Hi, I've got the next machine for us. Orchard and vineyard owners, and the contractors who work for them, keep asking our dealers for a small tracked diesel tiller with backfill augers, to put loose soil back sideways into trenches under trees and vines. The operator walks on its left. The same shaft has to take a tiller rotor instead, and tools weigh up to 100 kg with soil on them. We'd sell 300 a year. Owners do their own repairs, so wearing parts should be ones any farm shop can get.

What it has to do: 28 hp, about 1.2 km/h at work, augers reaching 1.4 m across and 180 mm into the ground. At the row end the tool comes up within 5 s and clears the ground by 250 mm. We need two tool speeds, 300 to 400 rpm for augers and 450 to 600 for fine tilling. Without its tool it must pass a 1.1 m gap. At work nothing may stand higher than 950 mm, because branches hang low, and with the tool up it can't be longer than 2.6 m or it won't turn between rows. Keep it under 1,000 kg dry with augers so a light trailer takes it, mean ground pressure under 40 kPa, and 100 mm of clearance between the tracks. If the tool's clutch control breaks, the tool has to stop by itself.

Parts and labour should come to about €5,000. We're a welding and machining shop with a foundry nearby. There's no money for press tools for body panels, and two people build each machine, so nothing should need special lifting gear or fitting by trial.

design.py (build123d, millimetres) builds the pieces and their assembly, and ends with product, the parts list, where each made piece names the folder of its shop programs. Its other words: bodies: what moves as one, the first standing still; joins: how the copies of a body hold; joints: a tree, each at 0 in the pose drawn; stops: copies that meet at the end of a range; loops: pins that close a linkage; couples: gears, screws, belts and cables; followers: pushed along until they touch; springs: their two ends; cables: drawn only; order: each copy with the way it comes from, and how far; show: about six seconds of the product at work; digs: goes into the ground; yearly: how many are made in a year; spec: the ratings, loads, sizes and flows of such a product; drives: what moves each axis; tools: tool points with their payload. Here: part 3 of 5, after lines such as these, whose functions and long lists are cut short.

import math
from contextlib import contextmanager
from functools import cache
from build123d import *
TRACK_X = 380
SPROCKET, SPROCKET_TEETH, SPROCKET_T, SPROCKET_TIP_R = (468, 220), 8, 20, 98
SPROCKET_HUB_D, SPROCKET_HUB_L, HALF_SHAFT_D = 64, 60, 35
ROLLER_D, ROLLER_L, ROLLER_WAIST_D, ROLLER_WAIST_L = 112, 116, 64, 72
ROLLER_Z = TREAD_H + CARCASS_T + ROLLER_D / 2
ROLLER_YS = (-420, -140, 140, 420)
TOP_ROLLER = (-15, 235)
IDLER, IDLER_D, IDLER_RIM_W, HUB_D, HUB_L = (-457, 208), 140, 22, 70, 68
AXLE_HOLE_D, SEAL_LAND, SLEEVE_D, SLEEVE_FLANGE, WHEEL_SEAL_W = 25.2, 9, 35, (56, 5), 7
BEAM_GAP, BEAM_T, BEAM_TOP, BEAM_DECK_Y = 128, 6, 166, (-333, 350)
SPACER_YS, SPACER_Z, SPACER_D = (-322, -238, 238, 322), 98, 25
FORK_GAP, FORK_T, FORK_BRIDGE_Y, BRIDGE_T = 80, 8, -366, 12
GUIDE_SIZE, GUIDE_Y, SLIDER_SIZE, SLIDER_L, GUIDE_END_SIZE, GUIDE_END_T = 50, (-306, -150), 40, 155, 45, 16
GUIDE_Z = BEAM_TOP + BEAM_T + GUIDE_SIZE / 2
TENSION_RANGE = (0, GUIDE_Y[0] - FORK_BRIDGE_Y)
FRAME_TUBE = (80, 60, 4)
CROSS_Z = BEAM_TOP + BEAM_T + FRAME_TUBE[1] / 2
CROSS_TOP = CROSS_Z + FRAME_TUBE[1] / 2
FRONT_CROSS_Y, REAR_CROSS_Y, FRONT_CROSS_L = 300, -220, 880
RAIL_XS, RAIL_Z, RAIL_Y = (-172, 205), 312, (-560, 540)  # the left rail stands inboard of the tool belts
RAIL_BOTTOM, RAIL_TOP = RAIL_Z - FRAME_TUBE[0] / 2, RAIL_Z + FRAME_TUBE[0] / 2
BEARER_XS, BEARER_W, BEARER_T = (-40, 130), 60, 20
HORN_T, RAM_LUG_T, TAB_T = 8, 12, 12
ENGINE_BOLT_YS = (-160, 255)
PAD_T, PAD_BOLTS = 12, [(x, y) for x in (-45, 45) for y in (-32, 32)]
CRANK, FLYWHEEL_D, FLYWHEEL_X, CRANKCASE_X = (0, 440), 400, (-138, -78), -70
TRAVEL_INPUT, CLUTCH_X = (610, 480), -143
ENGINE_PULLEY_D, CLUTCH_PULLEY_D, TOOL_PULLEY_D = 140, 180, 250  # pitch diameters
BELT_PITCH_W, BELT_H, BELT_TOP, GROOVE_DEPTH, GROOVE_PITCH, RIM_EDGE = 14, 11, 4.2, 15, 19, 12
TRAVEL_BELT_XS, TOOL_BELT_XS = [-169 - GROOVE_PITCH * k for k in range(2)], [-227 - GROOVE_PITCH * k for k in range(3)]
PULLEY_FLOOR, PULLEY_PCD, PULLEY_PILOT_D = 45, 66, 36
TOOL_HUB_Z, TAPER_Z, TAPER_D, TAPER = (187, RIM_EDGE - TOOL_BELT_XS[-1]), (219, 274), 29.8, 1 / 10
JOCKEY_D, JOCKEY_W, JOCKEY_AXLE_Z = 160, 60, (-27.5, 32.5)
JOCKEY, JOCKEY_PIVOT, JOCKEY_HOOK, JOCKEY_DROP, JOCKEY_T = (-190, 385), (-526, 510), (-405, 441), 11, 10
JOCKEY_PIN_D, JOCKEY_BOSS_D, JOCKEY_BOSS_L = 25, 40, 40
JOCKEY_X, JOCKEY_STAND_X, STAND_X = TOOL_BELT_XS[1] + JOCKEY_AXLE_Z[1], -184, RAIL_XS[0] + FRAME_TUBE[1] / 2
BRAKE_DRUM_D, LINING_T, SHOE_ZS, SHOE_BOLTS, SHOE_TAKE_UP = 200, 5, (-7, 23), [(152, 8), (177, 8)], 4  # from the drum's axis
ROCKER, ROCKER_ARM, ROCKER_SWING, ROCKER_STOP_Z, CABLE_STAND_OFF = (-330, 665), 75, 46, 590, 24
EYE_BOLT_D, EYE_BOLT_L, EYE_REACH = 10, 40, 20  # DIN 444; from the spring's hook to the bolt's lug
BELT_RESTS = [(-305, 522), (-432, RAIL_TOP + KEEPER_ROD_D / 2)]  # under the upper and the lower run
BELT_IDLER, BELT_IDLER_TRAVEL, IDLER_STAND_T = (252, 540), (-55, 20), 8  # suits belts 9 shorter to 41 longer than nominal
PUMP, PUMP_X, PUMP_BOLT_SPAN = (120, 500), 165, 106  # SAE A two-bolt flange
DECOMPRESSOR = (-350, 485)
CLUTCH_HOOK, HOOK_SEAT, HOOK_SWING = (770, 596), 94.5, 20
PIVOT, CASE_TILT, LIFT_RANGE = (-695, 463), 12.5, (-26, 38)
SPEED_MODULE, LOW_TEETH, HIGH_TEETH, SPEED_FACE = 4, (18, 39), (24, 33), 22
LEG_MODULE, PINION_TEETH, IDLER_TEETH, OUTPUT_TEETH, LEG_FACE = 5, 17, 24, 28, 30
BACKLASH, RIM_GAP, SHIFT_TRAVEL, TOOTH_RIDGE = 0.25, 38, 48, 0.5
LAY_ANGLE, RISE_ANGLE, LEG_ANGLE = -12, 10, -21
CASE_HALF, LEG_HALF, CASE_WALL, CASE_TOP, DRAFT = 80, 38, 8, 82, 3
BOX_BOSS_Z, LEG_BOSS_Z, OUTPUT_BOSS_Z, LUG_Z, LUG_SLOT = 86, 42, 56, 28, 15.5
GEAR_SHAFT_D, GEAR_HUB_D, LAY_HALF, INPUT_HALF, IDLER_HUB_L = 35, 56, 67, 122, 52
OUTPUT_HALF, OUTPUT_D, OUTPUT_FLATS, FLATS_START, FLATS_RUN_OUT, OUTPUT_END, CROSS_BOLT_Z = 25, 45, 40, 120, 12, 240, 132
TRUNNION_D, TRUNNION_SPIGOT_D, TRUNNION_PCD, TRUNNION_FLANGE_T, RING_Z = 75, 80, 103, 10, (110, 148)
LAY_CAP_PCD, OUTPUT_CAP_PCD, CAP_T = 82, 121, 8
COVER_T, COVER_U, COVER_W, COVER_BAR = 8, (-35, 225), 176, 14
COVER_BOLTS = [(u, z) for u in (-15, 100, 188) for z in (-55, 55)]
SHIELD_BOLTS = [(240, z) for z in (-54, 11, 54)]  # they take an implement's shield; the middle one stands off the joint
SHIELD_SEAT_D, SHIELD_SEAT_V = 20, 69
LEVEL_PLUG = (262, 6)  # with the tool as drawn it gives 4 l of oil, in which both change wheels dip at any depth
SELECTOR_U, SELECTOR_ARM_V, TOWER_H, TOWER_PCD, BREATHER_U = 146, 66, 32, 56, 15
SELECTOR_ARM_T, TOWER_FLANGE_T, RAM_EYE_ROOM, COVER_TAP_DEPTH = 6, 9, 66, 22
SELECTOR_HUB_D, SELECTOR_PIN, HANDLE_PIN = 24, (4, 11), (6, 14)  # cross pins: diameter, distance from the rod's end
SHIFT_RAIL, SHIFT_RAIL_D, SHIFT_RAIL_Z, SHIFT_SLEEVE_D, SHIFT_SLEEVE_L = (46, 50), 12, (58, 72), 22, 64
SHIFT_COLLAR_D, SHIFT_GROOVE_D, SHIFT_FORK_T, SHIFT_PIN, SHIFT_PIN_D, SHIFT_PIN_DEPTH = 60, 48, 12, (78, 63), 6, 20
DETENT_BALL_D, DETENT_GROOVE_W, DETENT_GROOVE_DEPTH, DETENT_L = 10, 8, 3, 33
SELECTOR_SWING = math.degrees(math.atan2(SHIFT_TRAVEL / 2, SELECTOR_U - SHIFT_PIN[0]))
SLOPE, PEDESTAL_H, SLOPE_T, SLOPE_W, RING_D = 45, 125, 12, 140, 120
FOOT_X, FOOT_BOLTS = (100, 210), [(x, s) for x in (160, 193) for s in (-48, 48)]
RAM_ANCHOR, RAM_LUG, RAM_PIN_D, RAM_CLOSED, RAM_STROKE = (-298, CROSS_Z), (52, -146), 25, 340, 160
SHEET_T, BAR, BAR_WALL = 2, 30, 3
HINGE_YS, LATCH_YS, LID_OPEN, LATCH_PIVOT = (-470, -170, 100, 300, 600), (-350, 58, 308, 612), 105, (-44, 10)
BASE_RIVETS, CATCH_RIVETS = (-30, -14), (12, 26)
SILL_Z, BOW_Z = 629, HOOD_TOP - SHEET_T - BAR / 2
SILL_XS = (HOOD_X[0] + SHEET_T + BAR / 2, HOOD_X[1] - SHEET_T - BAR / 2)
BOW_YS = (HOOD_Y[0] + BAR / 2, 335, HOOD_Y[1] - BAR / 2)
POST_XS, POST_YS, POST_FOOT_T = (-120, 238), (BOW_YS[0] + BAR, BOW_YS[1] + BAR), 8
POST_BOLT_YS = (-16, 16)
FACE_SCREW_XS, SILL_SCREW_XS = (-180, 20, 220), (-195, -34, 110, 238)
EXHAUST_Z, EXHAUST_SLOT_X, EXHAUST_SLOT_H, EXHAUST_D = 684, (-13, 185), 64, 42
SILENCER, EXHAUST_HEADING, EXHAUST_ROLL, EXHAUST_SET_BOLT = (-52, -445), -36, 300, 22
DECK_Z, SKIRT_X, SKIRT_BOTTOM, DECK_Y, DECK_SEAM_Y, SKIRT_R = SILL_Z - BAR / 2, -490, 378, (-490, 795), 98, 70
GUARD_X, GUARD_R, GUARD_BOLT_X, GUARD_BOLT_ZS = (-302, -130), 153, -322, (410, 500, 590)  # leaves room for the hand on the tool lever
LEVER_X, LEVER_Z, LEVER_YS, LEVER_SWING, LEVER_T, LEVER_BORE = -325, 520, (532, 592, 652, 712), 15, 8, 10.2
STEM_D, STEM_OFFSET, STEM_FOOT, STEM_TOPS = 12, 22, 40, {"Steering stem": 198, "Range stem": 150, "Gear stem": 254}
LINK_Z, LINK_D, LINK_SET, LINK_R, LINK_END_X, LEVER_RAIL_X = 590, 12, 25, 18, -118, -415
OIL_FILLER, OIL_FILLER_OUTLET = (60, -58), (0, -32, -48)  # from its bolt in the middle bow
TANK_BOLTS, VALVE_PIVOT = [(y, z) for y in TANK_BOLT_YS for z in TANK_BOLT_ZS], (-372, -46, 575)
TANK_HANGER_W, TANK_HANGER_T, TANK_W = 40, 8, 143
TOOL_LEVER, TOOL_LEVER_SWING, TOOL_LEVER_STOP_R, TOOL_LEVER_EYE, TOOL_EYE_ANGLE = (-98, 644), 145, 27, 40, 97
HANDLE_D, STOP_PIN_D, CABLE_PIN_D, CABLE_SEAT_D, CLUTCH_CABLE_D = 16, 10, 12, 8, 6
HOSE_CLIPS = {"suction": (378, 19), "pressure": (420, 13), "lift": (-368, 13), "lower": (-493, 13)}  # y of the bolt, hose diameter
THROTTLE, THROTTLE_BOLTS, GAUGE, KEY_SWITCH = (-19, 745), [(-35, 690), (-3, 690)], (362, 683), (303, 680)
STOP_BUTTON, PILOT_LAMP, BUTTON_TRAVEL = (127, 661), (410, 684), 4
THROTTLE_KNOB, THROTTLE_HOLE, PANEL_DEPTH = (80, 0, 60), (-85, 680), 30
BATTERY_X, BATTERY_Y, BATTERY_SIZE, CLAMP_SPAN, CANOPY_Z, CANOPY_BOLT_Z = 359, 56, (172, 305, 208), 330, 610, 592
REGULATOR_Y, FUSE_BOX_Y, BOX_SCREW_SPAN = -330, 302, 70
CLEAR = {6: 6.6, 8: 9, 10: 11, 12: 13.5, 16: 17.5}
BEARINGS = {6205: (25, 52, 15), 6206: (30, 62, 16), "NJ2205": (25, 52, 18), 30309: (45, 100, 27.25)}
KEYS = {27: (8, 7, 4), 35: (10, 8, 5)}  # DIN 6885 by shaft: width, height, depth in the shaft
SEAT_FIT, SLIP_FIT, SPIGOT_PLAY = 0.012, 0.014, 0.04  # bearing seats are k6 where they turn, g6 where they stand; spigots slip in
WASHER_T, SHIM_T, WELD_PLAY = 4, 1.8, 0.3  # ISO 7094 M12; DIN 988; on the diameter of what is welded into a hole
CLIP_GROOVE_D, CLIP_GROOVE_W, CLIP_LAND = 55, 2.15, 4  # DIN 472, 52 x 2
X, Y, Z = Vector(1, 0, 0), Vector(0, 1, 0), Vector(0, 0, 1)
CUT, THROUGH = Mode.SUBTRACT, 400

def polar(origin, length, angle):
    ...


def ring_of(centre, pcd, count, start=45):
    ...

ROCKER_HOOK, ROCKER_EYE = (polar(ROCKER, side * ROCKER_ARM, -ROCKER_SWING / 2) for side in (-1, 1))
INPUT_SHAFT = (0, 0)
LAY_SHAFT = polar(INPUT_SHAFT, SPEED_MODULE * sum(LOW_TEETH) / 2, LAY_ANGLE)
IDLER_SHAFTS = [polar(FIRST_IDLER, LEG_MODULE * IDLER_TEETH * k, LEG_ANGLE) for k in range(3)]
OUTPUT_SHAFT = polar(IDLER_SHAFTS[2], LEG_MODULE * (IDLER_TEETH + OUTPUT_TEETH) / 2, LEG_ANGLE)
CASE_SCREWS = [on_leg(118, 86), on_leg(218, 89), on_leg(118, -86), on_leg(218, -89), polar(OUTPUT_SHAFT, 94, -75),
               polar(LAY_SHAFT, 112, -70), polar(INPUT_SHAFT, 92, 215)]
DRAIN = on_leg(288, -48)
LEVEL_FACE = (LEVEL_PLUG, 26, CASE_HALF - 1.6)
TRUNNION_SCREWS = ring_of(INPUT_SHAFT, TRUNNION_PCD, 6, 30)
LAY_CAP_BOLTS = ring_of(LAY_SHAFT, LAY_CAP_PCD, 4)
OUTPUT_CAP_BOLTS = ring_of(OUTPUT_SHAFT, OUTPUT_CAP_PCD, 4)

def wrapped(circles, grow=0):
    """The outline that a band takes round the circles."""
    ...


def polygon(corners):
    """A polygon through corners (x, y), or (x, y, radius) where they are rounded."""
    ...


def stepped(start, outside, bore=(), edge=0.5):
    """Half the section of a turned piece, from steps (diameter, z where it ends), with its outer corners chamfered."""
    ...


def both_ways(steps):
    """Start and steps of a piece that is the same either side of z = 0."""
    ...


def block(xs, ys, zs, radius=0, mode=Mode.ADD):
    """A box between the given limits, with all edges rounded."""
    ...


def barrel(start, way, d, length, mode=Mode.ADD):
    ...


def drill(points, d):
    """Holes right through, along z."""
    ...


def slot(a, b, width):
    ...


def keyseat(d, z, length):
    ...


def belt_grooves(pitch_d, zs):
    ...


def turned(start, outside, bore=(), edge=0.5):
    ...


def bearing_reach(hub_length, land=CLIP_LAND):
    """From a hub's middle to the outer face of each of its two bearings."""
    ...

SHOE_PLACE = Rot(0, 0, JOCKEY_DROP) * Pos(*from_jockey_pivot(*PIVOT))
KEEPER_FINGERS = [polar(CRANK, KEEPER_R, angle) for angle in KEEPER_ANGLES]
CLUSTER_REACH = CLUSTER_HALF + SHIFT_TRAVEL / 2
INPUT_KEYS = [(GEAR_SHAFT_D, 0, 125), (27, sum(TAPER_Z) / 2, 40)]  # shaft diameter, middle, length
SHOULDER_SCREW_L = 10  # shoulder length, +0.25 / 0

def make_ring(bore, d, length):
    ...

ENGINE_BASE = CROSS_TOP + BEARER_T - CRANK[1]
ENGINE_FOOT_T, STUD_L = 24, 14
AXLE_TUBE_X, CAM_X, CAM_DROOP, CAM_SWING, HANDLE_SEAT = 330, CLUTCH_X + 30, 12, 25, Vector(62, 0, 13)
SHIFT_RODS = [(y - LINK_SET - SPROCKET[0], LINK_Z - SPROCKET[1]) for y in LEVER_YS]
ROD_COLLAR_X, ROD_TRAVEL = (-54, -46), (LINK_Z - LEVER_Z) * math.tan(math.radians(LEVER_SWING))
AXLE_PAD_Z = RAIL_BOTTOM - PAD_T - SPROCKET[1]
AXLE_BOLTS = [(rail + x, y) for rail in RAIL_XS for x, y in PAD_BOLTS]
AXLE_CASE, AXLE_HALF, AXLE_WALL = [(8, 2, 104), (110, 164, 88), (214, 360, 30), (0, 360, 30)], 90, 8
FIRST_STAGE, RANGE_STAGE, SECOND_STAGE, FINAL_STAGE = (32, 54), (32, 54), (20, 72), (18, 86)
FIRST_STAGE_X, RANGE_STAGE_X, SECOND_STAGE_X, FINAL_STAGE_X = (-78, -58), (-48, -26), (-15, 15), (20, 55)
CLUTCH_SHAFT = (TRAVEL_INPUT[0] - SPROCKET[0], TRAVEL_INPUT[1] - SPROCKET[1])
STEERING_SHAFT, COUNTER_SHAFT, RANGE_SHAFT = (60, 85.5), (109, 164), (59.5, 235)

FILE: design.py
def make_transaxle():
    with BuildPart() as box:
        extrude(Plane.YZ * wrapped(AXLE_CASE), AXLE_HALF, both=True)
        fillet(box.edges().group_by(Axis.X)[0] + box.edges().group_by(Axis.X)[-1], 6)
        barrel((-AXLE_TUBE_X, 0, 0), X, 70, 2 * AXLE_TUBE_X)
        barrel((-85, *CLUTCH_SHAFT), -X, 70, -85 - CLUTCH_X)
        barrel((CAM_X - 13, *CLUTCH_SHAFT), -Y, 10, 50)  # stop pin of the clutch cam
        for side in (-1, 1):
            barrel((side * 85, 0, 0), X * side, 96, 25)
            barrel((side * 85, *STEERING_SHAFT), X * side, 108, 24)  # steering clutch and brake
            for point in (COUNTER_SHAFT, RANGE_SHAFT):
                barrel((side * 85, *point), X * side, 66, 20)
        for x in RAIL_XS:
            block((x - 58, x + 58), (-48, 48), (AXLE_PAD_Z - 26, AXLE_PAD_Z))
        room = wrapped(AXLE_CASE[:2] + [(190, 310, 30), (0, 310, 30)], -AXLE_WALL)
        extrude(Plane.YZ * room, AXLE_HALF - AXLE_WALL, both=True, mode=CUT)
        barrel((-AXLE_TUBE_X, 0, 0), X, 45.1, 2 * AXLE_TUBE_X, CUT)
        barrel((CLUTCH_X, *CLUTCH_SHAFT), X, 30.1, 87 - CLUTCH_X, CUT)
        for point in (STEERING_SHAFT, COUNTER_SHAFT, RANGE_SHAFT):
            barrel((-98, *point), X, 28.1, 196, CUT)
        for point in AXLE_BOLTS:
            barrel((*point, AXLE_PAD_Z), -Z, 12, 22, CUT)
        for point in SHIFT_RODS:
            barrel((-AXLE_HALF, *point), X, 18.1, 80, CUT)
            barrel((ROD_COLLAR_X[0] - ROD_TRAVEL, *point), X, 24.5, ROD_COLLAR_X[1] - ROD_COLLAR_X[0] + 2 * ROD_TRAVEL, CUT)
    return box.part


def reduction_shaft(wheel_r, wheel_x, pinion_r, pinion_x):
    return turned(-97.8, [(28, wheel_x[0]), (2 * wheel_r, wheel_x[1]), (28, pinion_x[0]), (2 * pinion_r, pinion_x[1]), (28, 97.8)])


def make_range_shaft():
    return reduction_shaft(FIRST_STAGE[1], FIRST_STAGE_X, RANGE_STAGE[0], RANGE_STAGE_X)


def make_counter_shaft():
    return reduction_shaft(RANGE_STAGE[1], RANGE_STAGE_X, SECOND_STAGE[0], SECOND_STAGE_X)


def make_steering_shaft():
    return turned(*both_ways([(2 * SECOND_STAGE[1], SECOND_STAGE_X[1]), (28, FINAL_STAGE_X[0]), (2 * FINAL_STAGE[0], FINAL_STAGE_X[1]), (28, 97.8)]))


HALF_SHAFT_END = SPROCKET_HUB_L / 2 - 1


def make_half_shaft():
    steps = [(2 * FINAL_STAGE[1], FINAL_STAGE_X[1] - TRACK_X), (60, AXLE_HALF - AXLE_WALL - 0.2 - TRACK_X),
             (45, -SPROCKET_HUB_L / 2), (HALF_SHAFT_D - SPIGOT_PLAY, HALF_SHAFT_END)]
    with BuildPart() as shaft:
        revolve(stepped(0.2 - TRACK_X, [(45, FINAL_STAGE_X[0] - TRACK_X), *steps], [(0, HALF_SHAFT_END - 26), (12, HALF_SHAFT_END)]), Axis.Z)
        keyseat(HALF_SHAFT_D, 0, 50)
    return shaft.part


def make_clutch_pulley():
    grooves = [CLUTCH_X - x for x in TRAVEL_BELT_XS]
    with BuildPart() as pulley:
        shaft = [(30, CLUTCH_X - FIRST_STAGE_X[1]), (2 * FIRST_STAGE[0], CLUTCH_X - FIRST_STAGE_X[0]), (30, 6)]
        revolve(stepped(CLUTCH_X - 86.8, [*shaft, (CLUTCH_PULLEY_D + 2 * BELT_TOP, 60), (165, 95), (60, 105)], edge=2), Axis.Z)
        belt_grooves(CLUTCH_PULLEY_D, grooves)
    return pulley.part


def make_clutch_cam():
    with BuildPart() as cam:
        add(make_ring(70.1, 96, 26))
        barrel((42, 0, 13), X, 30, 54)
        barrel(HANDLE_SEAT, X, HANDLE_D + 0.1, 34, CUT)
        barrel(HANDLE_SEAT + Vector(HANDLE_PIN[1], -20, 0), Y, HANDLE_PIN[0], 40, CUT)
        window = wrapped([(0, 0, 5.05), *((*polar((0, 0), 60, 180 - CAM_DROOP + a), 5.05) for a in (0, CAM_SWING))])
        extrude(Plane.XY.offset(7.8) * window, 10.4, dir=Z, mode=CUT)
    return cam.part


def make_shift_rod():
    """Its collar stops it both ways."""
    return turned(-85, [(18, LINK_END_X - ROD_COLLAR_X[1]), (24, LINK_END_X - ROD_COLLAR_X[0]), (18, 18)], [(0, -2), (LINK_D, 18)])


# ---------------------------------------------------------------- bought: hydraulics

def ram_eye(x, way):
    barrel((x, -15, 0), Y, 50, 30)
    block((x, x + way * 31), (-15, 15), (-18, 18))
    barrel((x, -15, 0), Y, RAM_PIN_D + 0.1, 30, CUT)


RAM_PORTS = (55, RAM_STROKE + 87)


def make_ram_barrel():
    with BuildPart() as ram:
        barrel((29, 0, 0), X, 60, RAM_CLOSED - 70)
        ram_eye(0, 1)
        for x in RAM_PORTS:
            barrel((x, 0, 0), Y, 25, 42)
        barrel((51, 0, 0), X, 50, RAM_STROKE + 40, CUT)
        barrel((51, 0, 0), X, 30.1, RAM_CLOSED, CUT)
    return ram.part


def make_ram_rod():
    with BuildPart() as ram:
        barrel((51 - RAM_CLOSED, 0, 0), X, 49.9, 40)
        barrel((51 - RAM_CLOSED, 0, 0), X, 29.98, RAM_CLOSED - 78)
        ram_eye(0, -1)
    return ram.part


def make_gear_pump():
    ears = [(side * PUMP_BOLT_SPAN / 2, 0) for side in (-1, 1)]
    with BuildPart() as pump:
        extrude(wrapped([(*ears[0], 13), (0, 0, 44), (*ears[1], 13), (0, 0, 44)]), 10, dir=Z)
        barrel((0, 0, 0), -Z, 82.5, 6)
        block((-34, 34), (-40, 40), (2, 72), 8)
        drill(ears, CLEAR[10])
    return pump.part


TANK_FACE = SKIRT_X + SHEET_T + TANK_HANGER_T - VALVE_PIVOT[0]
TANK_HOLES = [(TANK_FACE, y - VALVE_PIVOT[1], z - VALVE_PIVOT[2]) for y, z in TANK_BOLTS]


def make_valve_tank():
    """Oil tank with the hand valve on top, drawn about the lever's pin."""
    with BuildPart() as tank:
        block((TANK_FACE, TANK_FACE + TANK_W), (-85, 132), (-185, -28), 8)
        block((-75, -20), (-30, 30), (-30, 20), 4)
        for side in (-1, 1):
            block((-25, 14), (side * 9.2, side * 17), (-30, 14))
        barrel((0, -12, 0), Y, 8, 24)
        block((-16, 12), (82, 110), (-30, 0), 4)  # elbow of the filler hose
        for point in TANK_HOLES:
            barrel(point, X, 8, 16, CUT)
    return tank.part


def make_oil_filler():
    """The hydraulic tank is filled and dipped here, under the front lid."""
    (x, y), (_, reach, z) = OIL_FILLER, OIL_FILLER_OUTLET
    with BuildPart() as filler:
        add(Pos(x, y) * turned(z - 14, [(44, -3), (50, 10)], edge=2))
        block((-12, x + 12), (-3, 0), (-12, 12))
        block((x - 12, x + 12), (y, 0), (-12, -9))
        barrel((x, y, z), -Y, 19, -reach)
        barrel((0, 0, 0), -Y, CLEAR[6], 3, CUT)
    return filler.part


VALVE_LEVER_L = 154


def make_valve_lever():
    with BuildPart() as lever:
        barrel((0, -9, 0), Y, 24, 18)
        barrel((0, 0, 0), Z, STEM_D, VALVE_LEVER_L)
        barrel((0, -9, 0), Y, 8.1, 18, CUT)
    return lever.part


# ---------------------------------------------------------------- bought: electrics and fittings

TERMINALS, TERMINAL_REACH = [(-55, side * 120, BATTERY_SIZE[2]) for side in (1, -1)], 26  # plus, minus


def make_battery():
    w, length, h = BATTERY_SIZE
    with BuildPart() as battery:
        block((3 - w / 2, w / 2 - 3), (3 - length / 2, length / 2 - 3), (0, h - 10), 4)
        block((-w / 2, w / 2), (-length / 2, length / 2), (h - 28, h), 3)
        for z in range(40, 170, 25):
            block((1 - w / 2, w / 2 - 1), (1 - length / 2, length / 2 - 1), (z, z + 5))
        for point in TERMINALS:
            barrel(point, Z, 18, 18)
    return battery.part


def make_terminal_clamp():
    with BuildPart() as clamp:
        barrel((0, 0, 2), Z, 28, 14)
        barrel((0, 0, 9), Y, 12, TERMINAL_REACH)  # the lead is crimped in here
        barrel((0, 0, 0), Z, 17.96, 18, CUT)
    return clamp.part


def make_flanged_box(height, fins=0):
    """Regulator or fuse box."""
    ears = [(side * BOX_SCREW_SPAN / 2, 0) for side in (-1, 1)]
    with BuildPart() as box:
        extrude(slot(*ears, 22), 3, dir=Z)
        drill(ears, CLEAR[6])
        block((-22, 22), (-20, 20), (0, height), 2)
        for k in range(fins):
            block((8 * k - 18, 8 * k - 14), (-20, 20), (height - 7, height), mode=CUT)
    return box.part


def make_gauge():
    return turned(-PANEL_DEPTH, [(52, 0), (60, 8)], [(0, 5), (50, 8)], 1)


def make_key_switch():
    with BuildPart() as switch:
        revolve(stepped(-PANEL_DEPTH, [(22, 0), (32, 5), (18, 10)]), Axis.Z)
        block((-1.5, 1.5), (-11, 11), (9, 34), 1)
    return switch.part


def make_stop_button():
    return turned(-PANEL_DEPTH, [(22, 0), (29, 8)], [(0, -8), (14.1, 8)])


def make_stop_button_head():
    with BuildPart() as head:
        revolve(Plane.XZ * polygon([(0, BUTTON_TRAVEL - 8), (7, BUTTON_TRAVEL - 8), (7, 13), (15, 13, 1), (15, 23, 6), (0, 24)]), Axis.Z)
    return head.part


def make_pilot_lamp():
    return turned(-PANEL_DEPTH, [(22, 0), (27, 3), (20, 8)], edge=1)


def make_throttle_base():
    bolts = [(THROTTLE[0] - y, z - THROTTLE[1]) for y, z in THROTTLE_BOLTS]
    with BuildPart() as base:
        extrude(wrapped([(0, 0, 28), (*bolts[1], 10), (*bolts[0], 10)]), 3, dir=Z)
        drill(bolts, CLEAR[6])
        revolve(stepped(0, [(64, 22)], [(0, 6), (12.1, 22)], 3), Axis.Z)
    return base.part


def make_throttle_lever():
    with BuildPart() as lever:
        revolve(stepped(6.1, [(12, 22.1), (30, 32)]), Axis.Z)
        barrel((0, 0, 28), Vector(THROTTLE_KNOB) - Z * 28, 9, 80)
        with Locations(THROTTLE_KNOB):
            Sphere(19)
    return lever.part


HINGE_AXIS_Z = 5


def hinge_leaf(side, knuckles):
    block((side * 4.5, side * 22), (-30, 30), (-HINGE_AXIS_Z, 2 - HINGE_AXIS_Z))
    for y, length in knuckles:
        barrel((0, y, 0), Y, 8, length)
        block((0, side * 6), (y, y + length), (-HINGE_AXIS_Z, 2 - HINGE_AXIS_Z))


def make_fixed_leaf():
    with BuildPart() as leaf:
        hinge_leaf(1, [(-30, 15), (15, 15)])
        barrel((0, -20, 0), Y, 4, 40)
    return leaf.part


def make_lid_leaf():
    with BuildPart() as leaf:
        hinge_leaf(-1, [(-14.8, 29.6)])
        barrel((0, -20, 0), Y, 4.1, 40, CUT)
    return leaf.part


def make_latch_base():
    x, z = LATCH_PIVOT
    with BuildPart() as base:
        block((x - 10, -6), (-10, 10), (0, 2))
        block((x - 6, x + 6), (-10, 10), (0, z + 5))
        barrel((x, -16, z), Y, 5, 32)
        drill([(dx, 0) for dx in BASE_RIVETS], 4.1)
    return base.part


def make_latch_lever():
    """Lever with its two sprung draw rods and their bail, about the lever's pin."""
    bail = CATCH_RIVETS[1] + 12 - LATCH_PIVOT[0]
    with BuildPart() as lever:
        for side in (-1, 1):
            barrel((0, side * 10.2, 0), Y * side, 12, 5)
            barrel((4, side * 14, 0), X, 4, bail - 2)
            barrel((16, side * 14, 0), X, 10, 34)
        block((10, 56), (-12, 12), (2, 7), 1.5)
        block((bail, bail + 4), (-17, 17), (-2.5, 2.5))
        barrel((0, -20, 0), Y, 5.1, 40, CUT)
    return lever.part


def make_latch_catch():
    end = CATCH_RIVETS[1] + 11.9
    with BuildPart() as catch:
        block((5, end), (-9, 9), (0, 2))
        block((end - 3, end), (-9, 9), (0, LATCH_PIVOT[1] + 3))
        drill([(dx, 0) for dx in CATCH_RIVETS], 4.1)
    return catch.part


# ---------------------------------------------------------------- where each copy stands, and how it gets there

# Screws with no lock nut are set with medium threadlocker, which is left off
PLACES, BODIES, JOINS, JOINTS, STOPS, LOOPS, COUPLES, FOLLOWERS = {}, {"frame": []}, [], [], [], [], [], []
BENCHES = [[]]
SIDES = {"left": -1, "right": 1}
APPROACH = 120


def along(point, way, x_dir=None):
    return Plane(point, x_dir=x_dir, z_dir=way).location


def across(x, y=0, z=0):
    """For pieces drawn in side view: their x, y, z lie along the machine's y, z, x."""
    return along((x, y, z), X, Y)


def step(names, way):
    """way: a unit vector, which is followed for APPROACH; a longer one; or the step's own words."""
    if isinstance(way, Vector):
        way = {"from": tuple(way.normalized()), "travel": round(way.length) if way.length > 2 else APPROACH}
    BENCHES[-1].append({"put": names, **(way or {})})


def put(piece, places, way=None, body="frame", **joins):
    """Adds copies of a piece in one step, from the given way, with their joins (weld=, press= ...) to earlier copies."""
    many = isinstance(places, list)
    names = []
    for place in places if many else [places]:
        PLACES.setdefault(piece, []).append(place)
        names.append(f"{piece}-{len(PLACES[piece])}")
    BODIES.setdefault(body, []).extend(names)
    for kind, others in joins.items():
        JOINS.extend([name, other, kind] for name in names for other in ([others] if isinstance(others, str) else others))
    step(names, way)
    return names if many else names[0]


def fasten(piece, places, body="frame", **joins):
    """Fasteners and the like come along their own axis."""
    first = places[0] if isinstance(places, list) else places
    size = piece.rpartition(" M")[2].partition("x")
    travel = int(size[2] or size[0]) + (5 if size[2] else 9) if size[0].isdigit() else 1
    return put(piece, places, first.z_axis.direction * travel, body, **joins)


def together(count):
    """The last steps are the parts of one bought unit, and go in as one."""
    steps = BENCHES[-1]
    steps[-count:] = [{**steps[-count], "put": [name for s in steps[-count:] for name in s["put"]]}]


@contextmanager
def group(name, way=None):
    BENCHES.append([])
    yield
    steps = BENCHES.pop()
    BENCHES[-1].append({"group": name, "steps": steps})
    step(["@" + name], way)


def joint(name, kind, on, at, axis, span=None, **more):
    """A joint and the body that it moves have one name."""
    JOINTS.append({"name": name, "type": kind, "on": on, "moves": name, "at": tuple(at), "axis": tuple(axis), **({"range": list(span)} if span else {}), **more})


def stop(name, at, a, b):
    STOPS.append({"joint": name, "at": at, "between": [a, b]})


def couple(follows, drive, between, **more):
    COUPLES.append({"follows": follows, "drive": drive, "between": list(between), **more})


def bearing(number, place, way, shaft_body, housing_body, shaft=(), hub=()):
    """Presses a bearing on its shaft or into its hub, whichever turns; its other ring is a slip fit."""
    put(f"Inner ring {number}", place, way, shaft_body, press=shaft)
    put(f"Outer ring {number}", place, way, housing_body, press=hub)
    together(2)

def free_wheel(name, wheel, between, hub_length, place, way, on="frame", number=6205, sealed=False):
    """A wheel on two bearings, with a spacer or its pin's collar between them; a sealed hub is packed with grease."""
    axis, reach = place.z_axis.direction, bearing_reach(hub_length, SEAL_LAND if sealed else CLIP_LAND)
    with group(name, way):
        hub = put(wheel, place, None, name)
        for end in (place * Rot(180, 0, 0), place):
            if end is place:
                put(between, place, axis, on)
            bearing(number, end * Pos(0, 0, reach - BEARINGS[number][2]), end.z_axis.direction, on, name, hub=hub)
            fasten("Circlip 52", end * Pos(0, 0, reach + 0.05), name, snap=hub)  # circlips are sprung in with pliers
            if sealed:
                fasten("Wheel seal", end * Pos(0, 0, hub_length / 2 - WHEEL_SEAL_W), name, press=hub)
                fasten("Seal sleeve", end * Pos(0, 0, reach), on)
    joint(name, "hinge", on, place.position, axis)
    return hub


def track_wheel(name, wheel, kind, hub_length, width, centre, way, on="frame"):
    """A sealed wheel goes between its cheeks; then its axle is pushed through from outside and bolted at both ends."""
    hub = free_wheel(name, wheel, f"{kind} spacer", hub_length, across(*centre), way, on, sealed=True)
    put(f"{kind} axle", across(*centre), X * math.copysign(width + 5, centre[0]), on)
    for end in (-X, X):
        fasten("Flange bolt M16x25", along(Vector(centre) + end * width / 2, end), on)
    return {name: hub}


def key(d, z, length, shaft_place, body):
    return fasten(f"Key {KEYS[d][0]}x{length}", shaft_place * across(d / 2 - KEYS[d][2], 0, z), body)


def end_bolt(place, body):
    """Large washer and M12 bolt on the end of a shaft or pin."""
    fasten("Large washer M12", place, body)
    fasten("Bolt M12x20", place * Pos(0, 0, WASHER_T), body)


def cable_stop(name, place, holder):
    put("Cable stop", place * Pos(-CABLE_STAND_OFF, 0), place.x_axis.direction, weld=holder)
    with group(name, place.z_axis.direction * 28):
        put("Cable adjuster", place)
        put("Thin nut M10", place * Pos(0, 0, TAB_T), -place.z_axis.direction)


def spring_eye(face, out, way, holder, body):
    """A lug on the holder's face, with an eye bolt that points the given way; gives the point where the spring's hook lies."""
    hook = Vector(face) + out * CABLE_STAND_OFF
    place = along(hook - way * EYE_REACH, way, out)
    put("Cable stop", place * Pos(-CABLE_STAND_OFF, 0, -TAB_T), out, body, weld=holder)
    with group(f"{body} eye", way):
        put("Eye bolt", place, None, body)
        put("Thin nut M10", place, -way, body)
    return hook


def rivet_nuts(tube_copy, way, points, d=6):
    fasten(f"Rivet nut M{d}", [along(p, way) for p in points], crimp=tube_copy)


def lever_screw(name, place, way):
    """Shoulder screw with the shim that leaves its lever 0.2 of play."""
    with group(name, way):
        put("Shoulder screw", place)
        put("Shim ring", place * Pos(0, 0, SHOULDER_SCREW_L - SHIM_T), -place.z_axis.direction)


# 1. The welded frame; it is painted before the adjuster and the rivet nuts go in
SLOPE_PLANE = Pos(0, *polar(PIVOT, PEDESTAL_H, -SLOPE)) * Rot(SLOPE, 0, 0)
front_cross = put("Front cross tube", Pos(0, FRONT_CROSS_Y, CROSS_Z))
beam_tops, guides, inner_plates = {}, {}, {}
for hand, s in SIDES.items():
    x = s * TRACK_X
    beam_tops[hand] = put("Beam top", Pos(x, 0, BEAM_TOP), -Z, weld=front_cross)
    inner_plates[hand] = put("Inner side plate", across(x - s * (BEAM_GAP + BEAM_T) / 2 - BEAM_T / 2), -Z, weld=beam_tops[hand])
    fasten("Beam spacer", [along((x - s * BEAM_GAP / 2, y, SPACER_Z), X * s) for y in SPACER_YS], weld=inner_plates[hand])
    put("Top roller lug", [across(x + dx, *TOP_ROLLER) for dx in (-BEAM_GAP / 2 - BEAM_T, BEAM_GAP / 2)], Z, weld=beam_tops[hand])
    guides[hand] = put("Slider guide", Pos(x, GUIDE_Y[0], GUIDE_Z), Z, weld=beam_tops[hand])
    put("Guide end", along((x, GUIDE_Y[1], GUIDE_Z), Y, X), Z, weld=guides[hand])
rear_cross = put("Rear cross tube", Pos(0, REAR_CROSS_Y, CROSS_Z), Z, weld=[*beam_tops.values(), *guides.values()])
put("Ram lug", [across(x, *RAM_ANCHOR) for x in (-LUG_Z, LUG_Z - RAM_LUG_T)], -Y, weld=rear_cross)
rails, horns = [], []
for x in RAIL_XS:
    risers = [put("Riser", Pos(x, y, CROSS_TOP), Z, weld=under) for y, under in ((FRONT_CROSS_Y, front_cross), (REAR_CROSS_Y, rear_cross))]
    rails.append(put("Rail", Pos(x, 0, RAIL_Z), Z, weld=risers))
    put("Axle pad", Pos(x, SPROCKET[0], RAIL_BOTTOM - PAD_T), -Z, weld=rails[-1])
    horns += put("Rail horn", [across(x + dx, RAIL_Y[0], RAIL_Z) for dx in (-FRAME_TUBE[1] / 2 - HORN_T, FRAME_TUBE[1] / 2)], -Y, weld=rails[-1])
put("Slope plate", SLOPE_PLANE * Pos(0, 0, -SLOPE_T), -Y, weld=horns)
put("Guard stay", Pos(0, PIVOT[0], PIVOT[1] - GUARD_R + SHEET_T), -X, weld=horns[0])
put("Engine bearer", [Pos(x, 0, CROSS_TOP) for x in BEARER_XS], Z, weld=[front_cross, rear_cross])
JOCKEY_BOSS, ROCKER_BOSS = across(JOCKEY_X + JOCKEY_T + 0.2, *JOCKEY_PIVOT), across(STAND_X - 0.5, *ROCKER)
jockey_stand = put("Jockey stand", across(JOCKEY_STAND_X, *JOCKEY_PIVOT), Z, weld=rails[0])
rocker_stand = put("Rocker stand", across(STAND_X), Z, weld=rails[0])
for place, stand in ((JOCKEY_BOSS, jockey_stand), (ROCKER_BOSS, rocker_stand)):
    fasten("Jockey boss", place, weld=stand)
put("Idler stand", across(STAND_X, *BELT_IDLER), Z, weld=rails[0])
keeper = put("Belt keeper", across(STAND_X - FRAME_TUBE[1] - HORN_T), Z, weld=rails[0])
fasten("Keeper finger", [along((STAND_X - FRAME_TUBE[1], *p), -X) for p in KEEPER_FINGERS], weld=keeper)
for point, holder in zip(BELT_RESTS, (rocker_stand, rails[0])):
    fasten("Belt rest", along((STAND_X + TAB_T, *point), -X), weld=holder)
SHEATH_ENDS = [along((STAND_X - CABLE_STAND_OFF, ROCKER_EYE[0], ROCKER_STOP_Z), -Z, -X)]
cable_stop("rocker adjuster", SHEATH_ENDS[0], rocker_stand)
for rail, x in zip(rails, RAIL_XS):
    rivet_nuts(rail, Z, [(x, y + dy, RAIL_TOP) for y in POST_YS for dy in POST_BOLT_YS], 8)

# 2. The transaxle
AXLE = Pos(0, *SPROCKET)
CAM = along((CAM_X, *TRAVEL_INPUT), -X, Y) * Rot(0, 0, CAM_DROOP)
SPROCKETS = {hand: along((s * TRACK_X, *SPROCKET), X * s, Y) for hand, s in SIDES.items()}
LEVERS = {"range": "Range stem", "left steering": "Steering stem", "right steering": "Steering stem", "gear": "Gear stem"}
transaxle = put("Transaxle", AXLE, Y)
half_shafts = {hand: put("Half shaft", SPROCKETS[hand], Y, f"{hand} sprocket") for hand in SIDES}
clutch_pulley = put("Clutch pulley", along((CLUTCH_X, *TRAVEL_INPUT), -X), Y, "travel input")
clutch_cam = put("Clutch cam", CAM, Y, "main clutch")
shift_rods = [put("Shift rod", along((LINK_END_X, y - LINK_SET, LINK_Z), -X), Y, f"{name} rod") for name, y in zip(LEVERS, LEVER_YS)]
range_shaft = put("Range shaft", AXLE * across(0, *RANGE_SHAFT), Y, "range shaft")
counter_shaft = put("Counter shaft", AXLE * across(0, *COUNTER_SHAFT), Y, "counter shaft")
steering_shaft = put("Steering shaft", AXLE * across(0, *STEERING_SHAFT), Y, "steering shaft")
together(12)
fasten("Bolt M12x30", [AXLE * Pos(*p, AXLE_PAD_Z + PAD_T) for p in AXLE_BOLTS])
for name, y in zip(LEVERS, LEVER_YS):
    with group(f"{name} link", -X):
        put("Shift link", along((LINK_END_X, y - LINK_SET, LINK_Z), -Z, -X), None, f"{name} rod")
        put("Thin nut M12", along((LINK_END_X - 18, y - LINK_SET, LINK_Z), -X), X, f"{name} rod")
for name, point in (("travel input", CLUTCH_SHAFT), ("range shaft", RANGE_SHAFT), ("counter shaft", COUNTER_SHAFT), ("steering shaft", STEERING_SHAFT)):
    joint(name, "hinge", "frame", AXLE.position + Vector(0, *point), X)
couple("range shaft", "travel input", (range_shaft, clutch_pulley), ratio=-FIRST_STAGE[0] / FIRST_STAGE[1], unit=True)
couple("counter shaft", "range shaft", (counter_shaft, range_shaft), ratio=-RANGE_STAGE[0] / RANGE_STAGE[1], unit=True)
couple("steering shaft", "counter shaft", (steering_shaft, counter_shaft), ratio=-SECOND_STAGE[0] / SECOND_STAGE[1], unit=True)
for hand, shaft in half_shafts.items():
    couple(f"{hand} sprocket", "steering shaft", (shaft, steering_shaft), ratio=FINAL_STAGE[0] / FINAL_STAGE[1], unit=True)
# Lifted, the cam first frees the clutch and then puts on the transaxle's parking brake; neither is drawn
joint("main clutch", "hinge", "frame", CAM.position, X, (0, CAM_SWING))
for at in (0, CAM_SWING):
    stop("main clutch", at, clutch_cam, transaxle)

# 3. The running gear
for hand, s in SIDES.items():
    x, out, drive, fork = s * TRACK_X, X * s, f"{hand} sprocket", f"{hand} idler fork"
    key(HALF_SHAFT_D, 0, 50, SPROCKETS[hand], drive)
    with group(drive, out):
        sprocket_hub = put("Sprocket hub", SPROCKETS[hand], None, drive)
        sprocket_wheel = put("Sprocket", SPROCKETS[hand] * Pos(0, 0, -SPROCKET_T / 2), out, drive, weld=sprocket_hub)
    end_bolt(SPROCKETS[hand] * Pos(0, 0, SPROCKET_HUB_L / 2), drive)
    joint(drive, "hinge", "frame", (x, *SPROCKET), -X)
    with group(fork, -Y):
        bridge = put("Fork bridge", along((x, FORK_BRIDGE_Y, GUIDE_Z), -Y, X), None, fork)
        slider = put("Fork slider", along((x, FORK_BRIDGE_Y, GUIDE_Z), Y, X), Y, fork, weld=bridge)
        put("Fork arm", [across(x + dx, *IDLER) for dx in (-FORK_GAP / 2 - FORK_T, FORK_GAP / 2)], -Y, fork, weld=bridge)
        wheels = track_wheel(f"{hand} idler", "Idler wheel", "Idler", HUB_L, FORK_GAP + 2 * FORK_T, (x, *IDLER), -Y, fork)
    screw = f"{hand} tension screw"
    with group(screw, Y):
        tension_bolt = put("Bolt M16x100", along((x, FORK_BRIDGE_Y + SLIDER_L + 100, GUIDE_Z), Y), None, screw)
        put("Thin nut M16", along((x, GUIDE_Y[1] + GUIDE_END_T, GUIDE_Z), Y), -Y, screw)  # lock nut: slackened first, it then turns with the screw
    joint(screw, "screw", "frame", (x, GUIDE_Y[1], GUIDE_Z), Y, [360 * mm / 2 for mm in TENSION_RANGE], pitch=2)
    joint(fork, "slide", "frame", (x, GUIDE_Y[0], GUIDE_Z), Y, TENSION_RANGE)
    FOLLOWERS.append({"joint": fork, "between": [slider, tension_bolt], "toward": 1})  # the track's pull holds it to the screw
    stop(fork, TENSION_RANGE[1], bridge, guides[hand])
    put("Outer side plate", across(x + s * (BEAM_GAP + BEAM_T) / 2 - BEAM_T / 2), out)
    fasten("Bolt M10x20", [along((x + s * (BEAM_GAP / 2 + BEAM_T), y, SPACER_Z), out) for y in SPACER_YS])
    rollers = [(f"roller {k}", (y, ROLLER_Z), -Z) for k, y in enumerate(ROLLER_YS, 1)] + [("top roller", TOP_ROLLER, Z)]
    for name, centre, way in rollers:
        wheels |= track_wheel(f"{hand} {name}", "Track roller", "Roller", ROLLER_L, BEAM_GAP + 2 * BEAM_T, (x, *centre), way)
    rubber_track = put("Rubber track", across(x), {"in_place": "wound"})  # endless, levered on with the idler run in
    for name, wheel in wheels.items():
        couple(name, drive, (wheel, sprocket_wheel), belt=rubber_track)

# 4. The tool case, built on its right half, then hung in its pedestals; it is filled with gear oil to its level plug
# Flange sealant in the joint and under cover, caps, trunnions and washers, and thread sealant on its screws, are left off
CASE = along((0, *PIVOT), -X, -Y) * Rot(0, 0, -CASE_TILT)
CASE_UP = CASE.y_axis.direction
COVER = CASE * along((0, CASE_TOP, 0), Y, X)
SELECTOR = COVER * Pos(SELECTOR_U, 0, 0)
ARM = SELECTOR * Pos(0, 0, SELECTOR_ARM_V - CASE_TOP) * Rot(0, 0, 180 + SELECTOR_SWING)


def on_case(centre, z, side=1, turn=0):
    """A place at z from the case's middle on its left (1) or right (-1), facing outward."""
    return CASE * Pos(*centre) * Rot(0, 0, turn) * Rot(90 - 90 * side, 0, 0) * Pos(0, 0, z)


def meshed(turn, teeth, way, next_teeth):
    """How far the next gear is turned, so that it meshes with this one in the given direction."""
    return way + 180 + 180 / next_teeth - (turn - way) * teeth / next_teeth


GEAR_TURNS = [meshed(LAY_ANGLE, PINION_TEETH, RISE_ANGLE, IDLER_TEETH)]
for teeth in (IDLER_TEETH, IDLER_TEETH, OUTPUT_TEETH):
    GEAR_TURNS.append(meshed(GEAR_TURNS[-1], IDLER_TEETH, LEG_ANGLE, teeth) % (360 / teeth))
OUTPUT_TURN = GEAR_TURNS[3] + 4 * 360 / OUTPUT_TEETH
INPUT, LAY, OUTPUT = on_case(INPUT_SHAFT, 0, 1, LAY_ANGLE), on_case(LAY_SHAFT, 0, 1, LAY_ANGLE), on_case(OUTPUT_SHAFT, 0, 1, OUTPUT_TURN)
RAM_ENDS = Vector(0, *RAM_ANCHOR), on_case(RAM_LUG, 0).position
RAM_WAY = (RAM_ENDS[1] - RAM_ENDS[0]).normalized()
RAM = [along(end, RAM_WAY.cross(-X), RAM_WAY) for end in RAM_ENDS]


def lay_wheel(piece, side, shaft):
    fasten(piece, on_case(LAY_SHAFT, LEG_FACE / 2 + 1, side, LAY_ANGLE), "lay shaft")
    bearing(6206, on_case(LAY_SHAFT, LAY_HALF, side), X * -side, "lay shaft", "lift", shaft)


def ram_pin(point, body):
    pin = put("Ram pin", along(point + X * LUG_Z, -X), {"path": [(70, 0, 0), (0, 0, -150)]}, body)
    fasten("Circlip 25", along(point - X * (LUG_Z + 0.35), -X), body, snap=pin)


put("Ram barrel", RAM[0], RAM_WAY, "ram barrel")
put("Ram rod", RAM[1], RAM_WAY, "ram rod")
together(2)
ram_pin(RAM_ENDS[0], "frame")
with group("tool case", SLOPE_PLANE.z_axis.direction):
    put("Right case half", CASE, None, "lift")
    with group("output shaft", -X * 260):
        shaft = put("Output shaft", OUTPUT, None, "augers")
        train = [("augers", put("Output gear", OUTPUT, -X * 280, "augers"), OUTPUT_TEETH)]
        for s in (1, -1):
            bearing(30309, on_case(OUTPUT_SHAFT, OUTPUT_HALF, s), X * -s * OUTPUT_END, "augers", "lift", shaft)
    with group("lay shaft", -X):
        lay_shaft = put("Lay shaft", LAY, None, "lay shaft")
        pinion = put("Lay pinion", LAY, -X, "lay shaft")
        lay_wheel("High wheel", -1, lay_shaft)
    for k in (2, 1, 0):
        name, place = f"idler gear {k + 1}", on_case(IDLER_SHAFTS[k], 0, 1, GEAR_TURNS[k])
        train.append((name, free_wheel(name, "Idler gear", "Gear pin" if k else "Long gear pin", IDLER_HUB_L, place, -X, "lift", "NJ2205"), IDLER_TEETH))
    train.append(("lay shaft", pinion, PINION_TEETH))
    with group("input shaft", -X):
        shaft = put("Input shaft", INPUT, None, "tool input")
        key(*INPUT_KEYS[0], INPUT, "tool input")
        sliding_gear = put("Sliding gear", INPUT * Pos(0, 0, SHIFT_TRAVEL / 2), -X, "sliding gear")
        for s, at in ((1, 0), (-1, SHIFT_TRAVEL)):
            stop("sliding gear", at, sliding_gear, fasten("Circlip 35", on_case(INPUT_SHAFT, CLUSTER_REACH + 0.05, s), "tool input", snap=shaft))
            bearing(6206, on_case(INPUT_SHAFT, INPUT_HALF, s), X * -s * 160, "tool input", "lift", shaft)
        with group("shift fork", on_case(SHIFT_RAIL, 0).position - INPUT.position):
            shift_fork = put("Shift fork", on_case(INPUT_SHAFT, (SHIFT_TRAVEL - SHIFT_FORK_T) / 2), None, "shift fork")
            shift_sleeve = put("Shift sleeve", on_case(SHIFT_RAIL, SHIFT_TRAVEL / 2), CASE_UP, "shift fork", weld=shift_fork)
            fasten("Spring pin 6x30", on_case(SHIFT_PIN, SHIFT_TRAVEL / 2) * along(Y * (15 - SHIFT_PIN_DEPTH), Y), "shift fork", press=shift_fork)
    put("Shift rail", on_case(SHIFT_RAIL, 0), -X * 150, "lift")
    lay_wheel("Low wheel", 1, lay_shaft)
    put("Left case half", CASE, -X, "lift")
    fasten("Cap screw M10x65", [on_case(p, LEG_BOSS_Z) for p in CASE_SCREWS], "lift")
    for hand, s in (("left", 1), ("right", -1)):
        out = X * -s
        trunnion = fasten("Trunnion", on_case(INPUT_SHAFT, 0, s), "lift")
        fasten("Cap screw M10x25", [on_case(p, BOX_BOSS_Z + TRUNNION_FLANGE_T, s) for p in TRUNNION_SCREWS], "lift")
        fasten("Input seal" if s > 0 else "Sealing cap", on_case(INPUT_SHAFT, RING_Z[1] - 7, s), "lift", press=trunnion)
        fasten("Lay cap", on_case(LAY_SHAFT, BOX_BOSS_Z, s), "lift")
        fasten("Bolt M8x20", [on_case(p, BOX_BOSS_Z + CAP_T, s) for p in LAY_CAP_BOLTS], "lift")
        with group(f"{hand} output cap", out * OUTPUT_END):
            cap = put("Output cap", on_case(OUTPUT_SHAFT, OUTPUT_BOSS_Z, s), None, "lift")
            put("Output seal", on_case(OUTPUT_SHAFT, OUTPUT_BOSS_Z + CAP_T, s), -out, "lift", press=cap)
        fasten("Bolt M8x20", [on_case(p, OUTPUT_BOSS_Z + CAP_T, s) for p in OUTPUT_CAP_BOLTS], "lift")
        for centre, z in zip(IDLER_SHAFTS, (BOX_BOSS_Z, LEG_BOSS_Z, LEG_BOSS_Z)):
            end_bolt(on_case(centre, z, s), "lift")
        fasten("Oil plug", on_case(DRAIN, LEG_BOSS_Z, s), "lift")
        with group(f"{hand} pedestal", out):
            foot = put("Pedestal foot", SLOPE_PLANE * Rot(0, 0, 90 + 90 * s))
            web = put("Pedestal web", across(-s * sum(RING_Z) / 2 - SLOPE_T / 2, *PIVOT) * Rot(0, 0, SLOPE), SLOPE_PLANE.z_axis.direction, weld=foot)
            ring = put("Pedestal ring", on_case(INPUT_SHAFT, RING_Z[0], s), SLOPE_PLANE.z_axis.direction, weld=web)
            put("Trunnion bush", on_case(INPUT_SHAFT, RING_Z[0], s), -out, press=ring)
    with group("cover", CASE_UP):
        cover = put("Case cover", COVER, None, "lift")
        bar_z, bar_y = COVER_T + COVER_BAR / 2, (COVER_W - COVER_BAR) / 2
        put("Cover rail", [COVER * along((COVER_U[0], e * bar_y, bar_z), X, Y) for e in (-1, 1)], CASE_UP, "lift", weld=cover)
        bar = put("Cover cross bar", COVER * along((COVER_U[1] - COVER_BAR / 2, -COVER_W / 2, bar_z), Y, X), CASE_UP, "lift", weld=cover)
        put("Cover rib", [CASE * Pos(COVER_U[1], CASE_TOP, z - COVER_T / 2) for z in (-30, 30)], CASE_UP, "lift", weld=bar)
        fasten("Selector plate", SELECTOR * Pos(0, 0, COVER_T), "lift")
        with group("selector tower", CASE_UP):
            tower = put("Selector tower", SELECTOR * Pos(0, 0, 2 * COVER_T), None, "lift")
            put("Selector seal", SELECTOR * Pos(0, 0, 2 * COVER_T + 0.2), -CASE_UP, "lift", press=tower)
        fasten("Black bolt M6x16", [SELECTOR * Pos(*p, 2 * COVER_T + TOWER_FLANGE_T) for p in ring_of((0, 0), TOWER_PCD, 3, 0)], "lift")
        LEVER_ROD = SELECTOR * along((0, 0, SELECTOR_ARM_V - CASE_TOP), X, Z)
        with group("selector lever", CASE_UP):
            lever = put("Selector lever", LEVER_ROD, None, "selector")
            put("Shaft collar", SELECTOR * Pos(0, 0, 2 * COVER_T + TOWER_H + 0.1), -CASE_UP, "selector", clamp=lever)
        with group("selector arm", -CASE_UP):
            selector_arm = put("Selector arm", ARM, None, "selector")
            put("Selector hub", SELECTOR * Pos(0, 0, SELECTOR_ARM_V - CASE_TOP), CASE_UP, "selector", weld=selector_arm)
        put("Spring pin 4x24", LEVER_ROD * Pos(SELECTOR_PIN[1], 0), LEVER_ROD.z_axis.direction * 30, "selector", press=lever)
    fasten("Bolt M8x20", [COVER * Pos(*p, COVER_T) for p in COVER_BOLTS[:2]], "lift")
    fasten("Bolt M8x30", [COVER * Pos(*p, 2 * COVER_T) for p in COVER_BOLTS[2:]], "lift")
    # Screwed down to 0.5 over the sleeve, the plunger presses with 68 N: it holds the fork with 90 N, which is 55 N at the knob
    DETENT = on_case(SHIFT_RAIL, 0) * along(Y * SHIFT_SLEEVE_D / 2, Y)
    fasten("Detent body", DETENT * Pos(0, 0, 0.5), "lift")
    detent_ball = fasten("Detent ball", DETENT * Pos(0, 0, DETENT_BALL_D / math.sqrt(2) - DETENT_GROOVE_W / 2), "detent ball")
    together(2)
    fasten("Bolt M8x12", [CASE * along((u, SHIELD_SEAT_V, z), Y) for u, z in SHIELD_BOLTS], "lift")
    fasten("Oil plug", on_case(LEVEL_PLUG, LEVEL_FACE[2]), "lift")
    fasten("Breather", COVER * Pos(BREATHER_U, 0, COVER_T), "lift")
fasten("Bolt M12x25", [SLOPE_PLANE * Pos(s * x, y, SLOPE_T) for s in (-1, 1) for x, y in FOOT_BOLTS])
ram_pin(RAM_ENDS[1], "lift")
joint("lift", "hinge", "frame", (0, *PIVOT), X, LIFT_RANGE)
joint("ram barrel", "hinge", "frame", RAM_ENDS[0], X)
joint("ram rod", "slide", "ram barrel", RAM_ENDS[1], RAM_WAY, [RAM_CLOSED + s - (RAM_ENDS[1] - RAM_ENDS[0]).length for s in (0, RAM_STROKE)])
LOOPS.append({"between": ["ram rod", "lift"], "at": tuple(RAM_ENDS[1]), "axis": tuple(X)})
for name, place in (("augers", OUTPUT), ("lay shaft", LAY), ("tool input", INPUT)):
    joint(name, "hinge", "lift", place.position, -X)
for (drive, driver, drive_teeth), (name, wheel, teeth) in zip(train, train[1:]):
    couple(name, drive, (wheel, driver), ratio=-drive_teeth / teeth)
# This holds in low. Half the selector's swing is neutral, and all of it meshes the high pair
couple("tool input", "lay shaft", (sliding_gear, "Low wheel-1"), ratio=-LOW_TEETH[1] / LOW_TEETH[0])

# 5. The engine, the pulleys and the jockey
ENGINE = Pos(0, *CRANK)
PULLEY = along((FLYWHEEL_X[0], *CRANK), -X, Y)
EXHAUST = Pos(*SILENCER, EXHAUST_Z) * Rot(0, 0, EXHAUST_HEADING)
engine = put("Engine", ENGINE, Z)
put("Flywheel", PULLEY, Z, "crankshaft")
put("Fuel tank", ENGINE, Z)
put("Fuel cap", ENGINE * Pos(85, 70, 268), Z)
put("Lifting eye", ENGINE * Pos(55, -75, 262), Z)
put("Silencer", EXHAUST * Pos(0, 0, CRANK[1] + 120 - EXHAUST_Z), Z)
decompressor = put("Decompressor", along((-35, *DECOMPRESSOR), -X), Z, "decompressor")
together(7)
for y, s in zip(ENGINE_BOLT_YS, (-1, 1)):
    ways = [(0, 0, 45), (0, s * 65, 0), (-55, 0, 0), (0, 0, 500)], [(0, 0, 120), (450, 0, 0)]  # the left ones pass the flywheel
    for x, way in zip(BEARER_XS, ways):
        put("Bolt M16x40", ENGINE * Pos(x, y, ENGINE_BASE + ENGINE_FOOT_T), {"path": way})
engine_pulley = fasten("Engine pulley", PULLEY, "crankshaft")
fasten("Cap screw M10x65", [PULLEY * Pos(*p, PULLEY_FLOOR) for p in ring_of((0, 0), PULLEY_PCD, 4)], "crankshaft")
JOCKEY_ARM, ROCKER_PLACE = (place * Pos(0, 0, -JOCKEY_T - 0.2) for place in (JOCKEY_BOSS, ROCKER_BOSS))
SHOE, ROCKER_X = JOCKEY_ARM * SHOE_PLACE, ROCKER_PLACE.position.X
with group("jockey", -X * 60):
    jockey_arm = put("Jockey arm", JOCKEY_ARM, None, "jockey arm")
    jockey_pin = fasten("Jockey pin", JOCKEY_ARM, "jockey arm", weld=jockey_arm)
    jockey_hook = spring_eye((JOCKEY_X + JOCKEY_T, *JOCKEY_HOOK), X, Z, jockey_arm, "jockey arm")
    shoe = fasten("Brake shoe", SHOE * Pos(0, 0, JOCKEY_T), "jockey arm")
    lining = fasten("Brake lining", SHOE * Pos(0, 0, JOCKEY_T), "jockey arm", glue=shoe)
    fasten("Large washer M8", [SHOE * along((*p, 0), -Z) for p in SHOE_BOLTS], "jockey arm")
    fasten("Bolt M8x25", [SHOE * along((*p, -2), -Z) for p in SHOE_BOLTS], "jockey arm")
with group("rocker", -X * 60):
    rocker = put("Clutch rocker", across(ROCKER_X), None, "rocker")
    rocker_pin = fasten("Jockey pin", ROCKER_PLACE, "rocker", weld=rocker)
    rocker_hook = spring_eye((ROCKER_X, *ROCKER_HOOK), -X, -Z, rocker, "rocker")
    fasten("Cable pin", along((ROCKER_X + JOCKEY_T, *ROCKER_EYE), -X), "rocker", weld=rocker)
for place, body, pin in ((JOCKEY_BOSS, "jockey arm", jockey_pin), (ROCKER_BOSS, "rocker", rocker_pin)):
    put("Circlip 25", place * Pos(0, 0, JOCKEY_BOSS_L + 0.35), X * 15, body, snap=pin)
key(*INPUT_KEYS[1], INPUT, "tool input")
tool_pulley = fasten("Tool pulley", INPUT, "tool input")
end_bolt(INPUT * Pos(0, 0, TOOL_HUB_Z[1]), "tool input")
JOCKEY_WHEEL, IDLER_WHEEL = across(TOOL_BELT_XS[1], *JOCKEY), across(STAND_X - WASHER_T - JOCKEY_AXLE_Z[1], *BELT_IDLER)
jockey = free_wheel("jockey roller", "Jockey roller", "Jockey axle", JOCKEY_W, JOCKEY_WHEEL, Z, "jockey arm")
fasten("Bolt M12x70", JOCKEY_WHEEL * along(Z * JOCKEY_AXLE_Z[0], -Z), "jockey arm")
put("Large washer M12", [across(STAND_X + dx, *BELT_IDLER) for dx in (-WASHER_T, IDLER_STAND_T)], Z)
belt_idler = free_wheel("belt idler", "Jockey roller", "Jockey axle", JOCKEY_W, IDLER_WHEEL, -X)
fasten("Bolt M12x100", IDLER_WHEEL * along(Z * JOCKEY_AXLE_Z[0], -Z))
put("Lock nut M12", across(STAND_X + IDLER_STAND_T + WASHER_T, *BELT_IDLER), {"path": [(26, 0, 0), (0, 0, 300)]})
put("Jockey spring", along(jockey_hook, rocker_hook - jockey_hook, X), {"path": [(0, -34, 0), (0, 0, 450)]})
joint("crankshaft", "hinge", "frame", (0, *CRANK), X)
joint("jockey arm", "hinge", "frame", JOCKEY_ARM.position, X, (-JOCKEY_DROP, 0), after={"tool clutch": TOOL_LEVER_SWING})
stop("jockey arm", -JOCKEY_DROP, lining, tool_pulley)
joint("rocker", "hinge", "frame", ROCKER_PLACE.position, X)

# 6. The hood frame, welded aside and lowered over the engine; then the pump and the belts
CLIPS = {name: along((SILL_XS[0], y, DECK_Z), -Z, -X) for name, (y, _) in HOSE_CLIPS.items()}
HOOK = along((CAM_X - HANDLE_SEAT.Z, *CLUTCH_HOOK), -Y, X)
FILLER_BOLT = Vector(FACE_SCREW_XS[0], BOW_YS[1] - BAR / 2, BOW_Z)
UNDER_DECK = {"path": [(0, 0, -60), (-350, 0, 0)]}
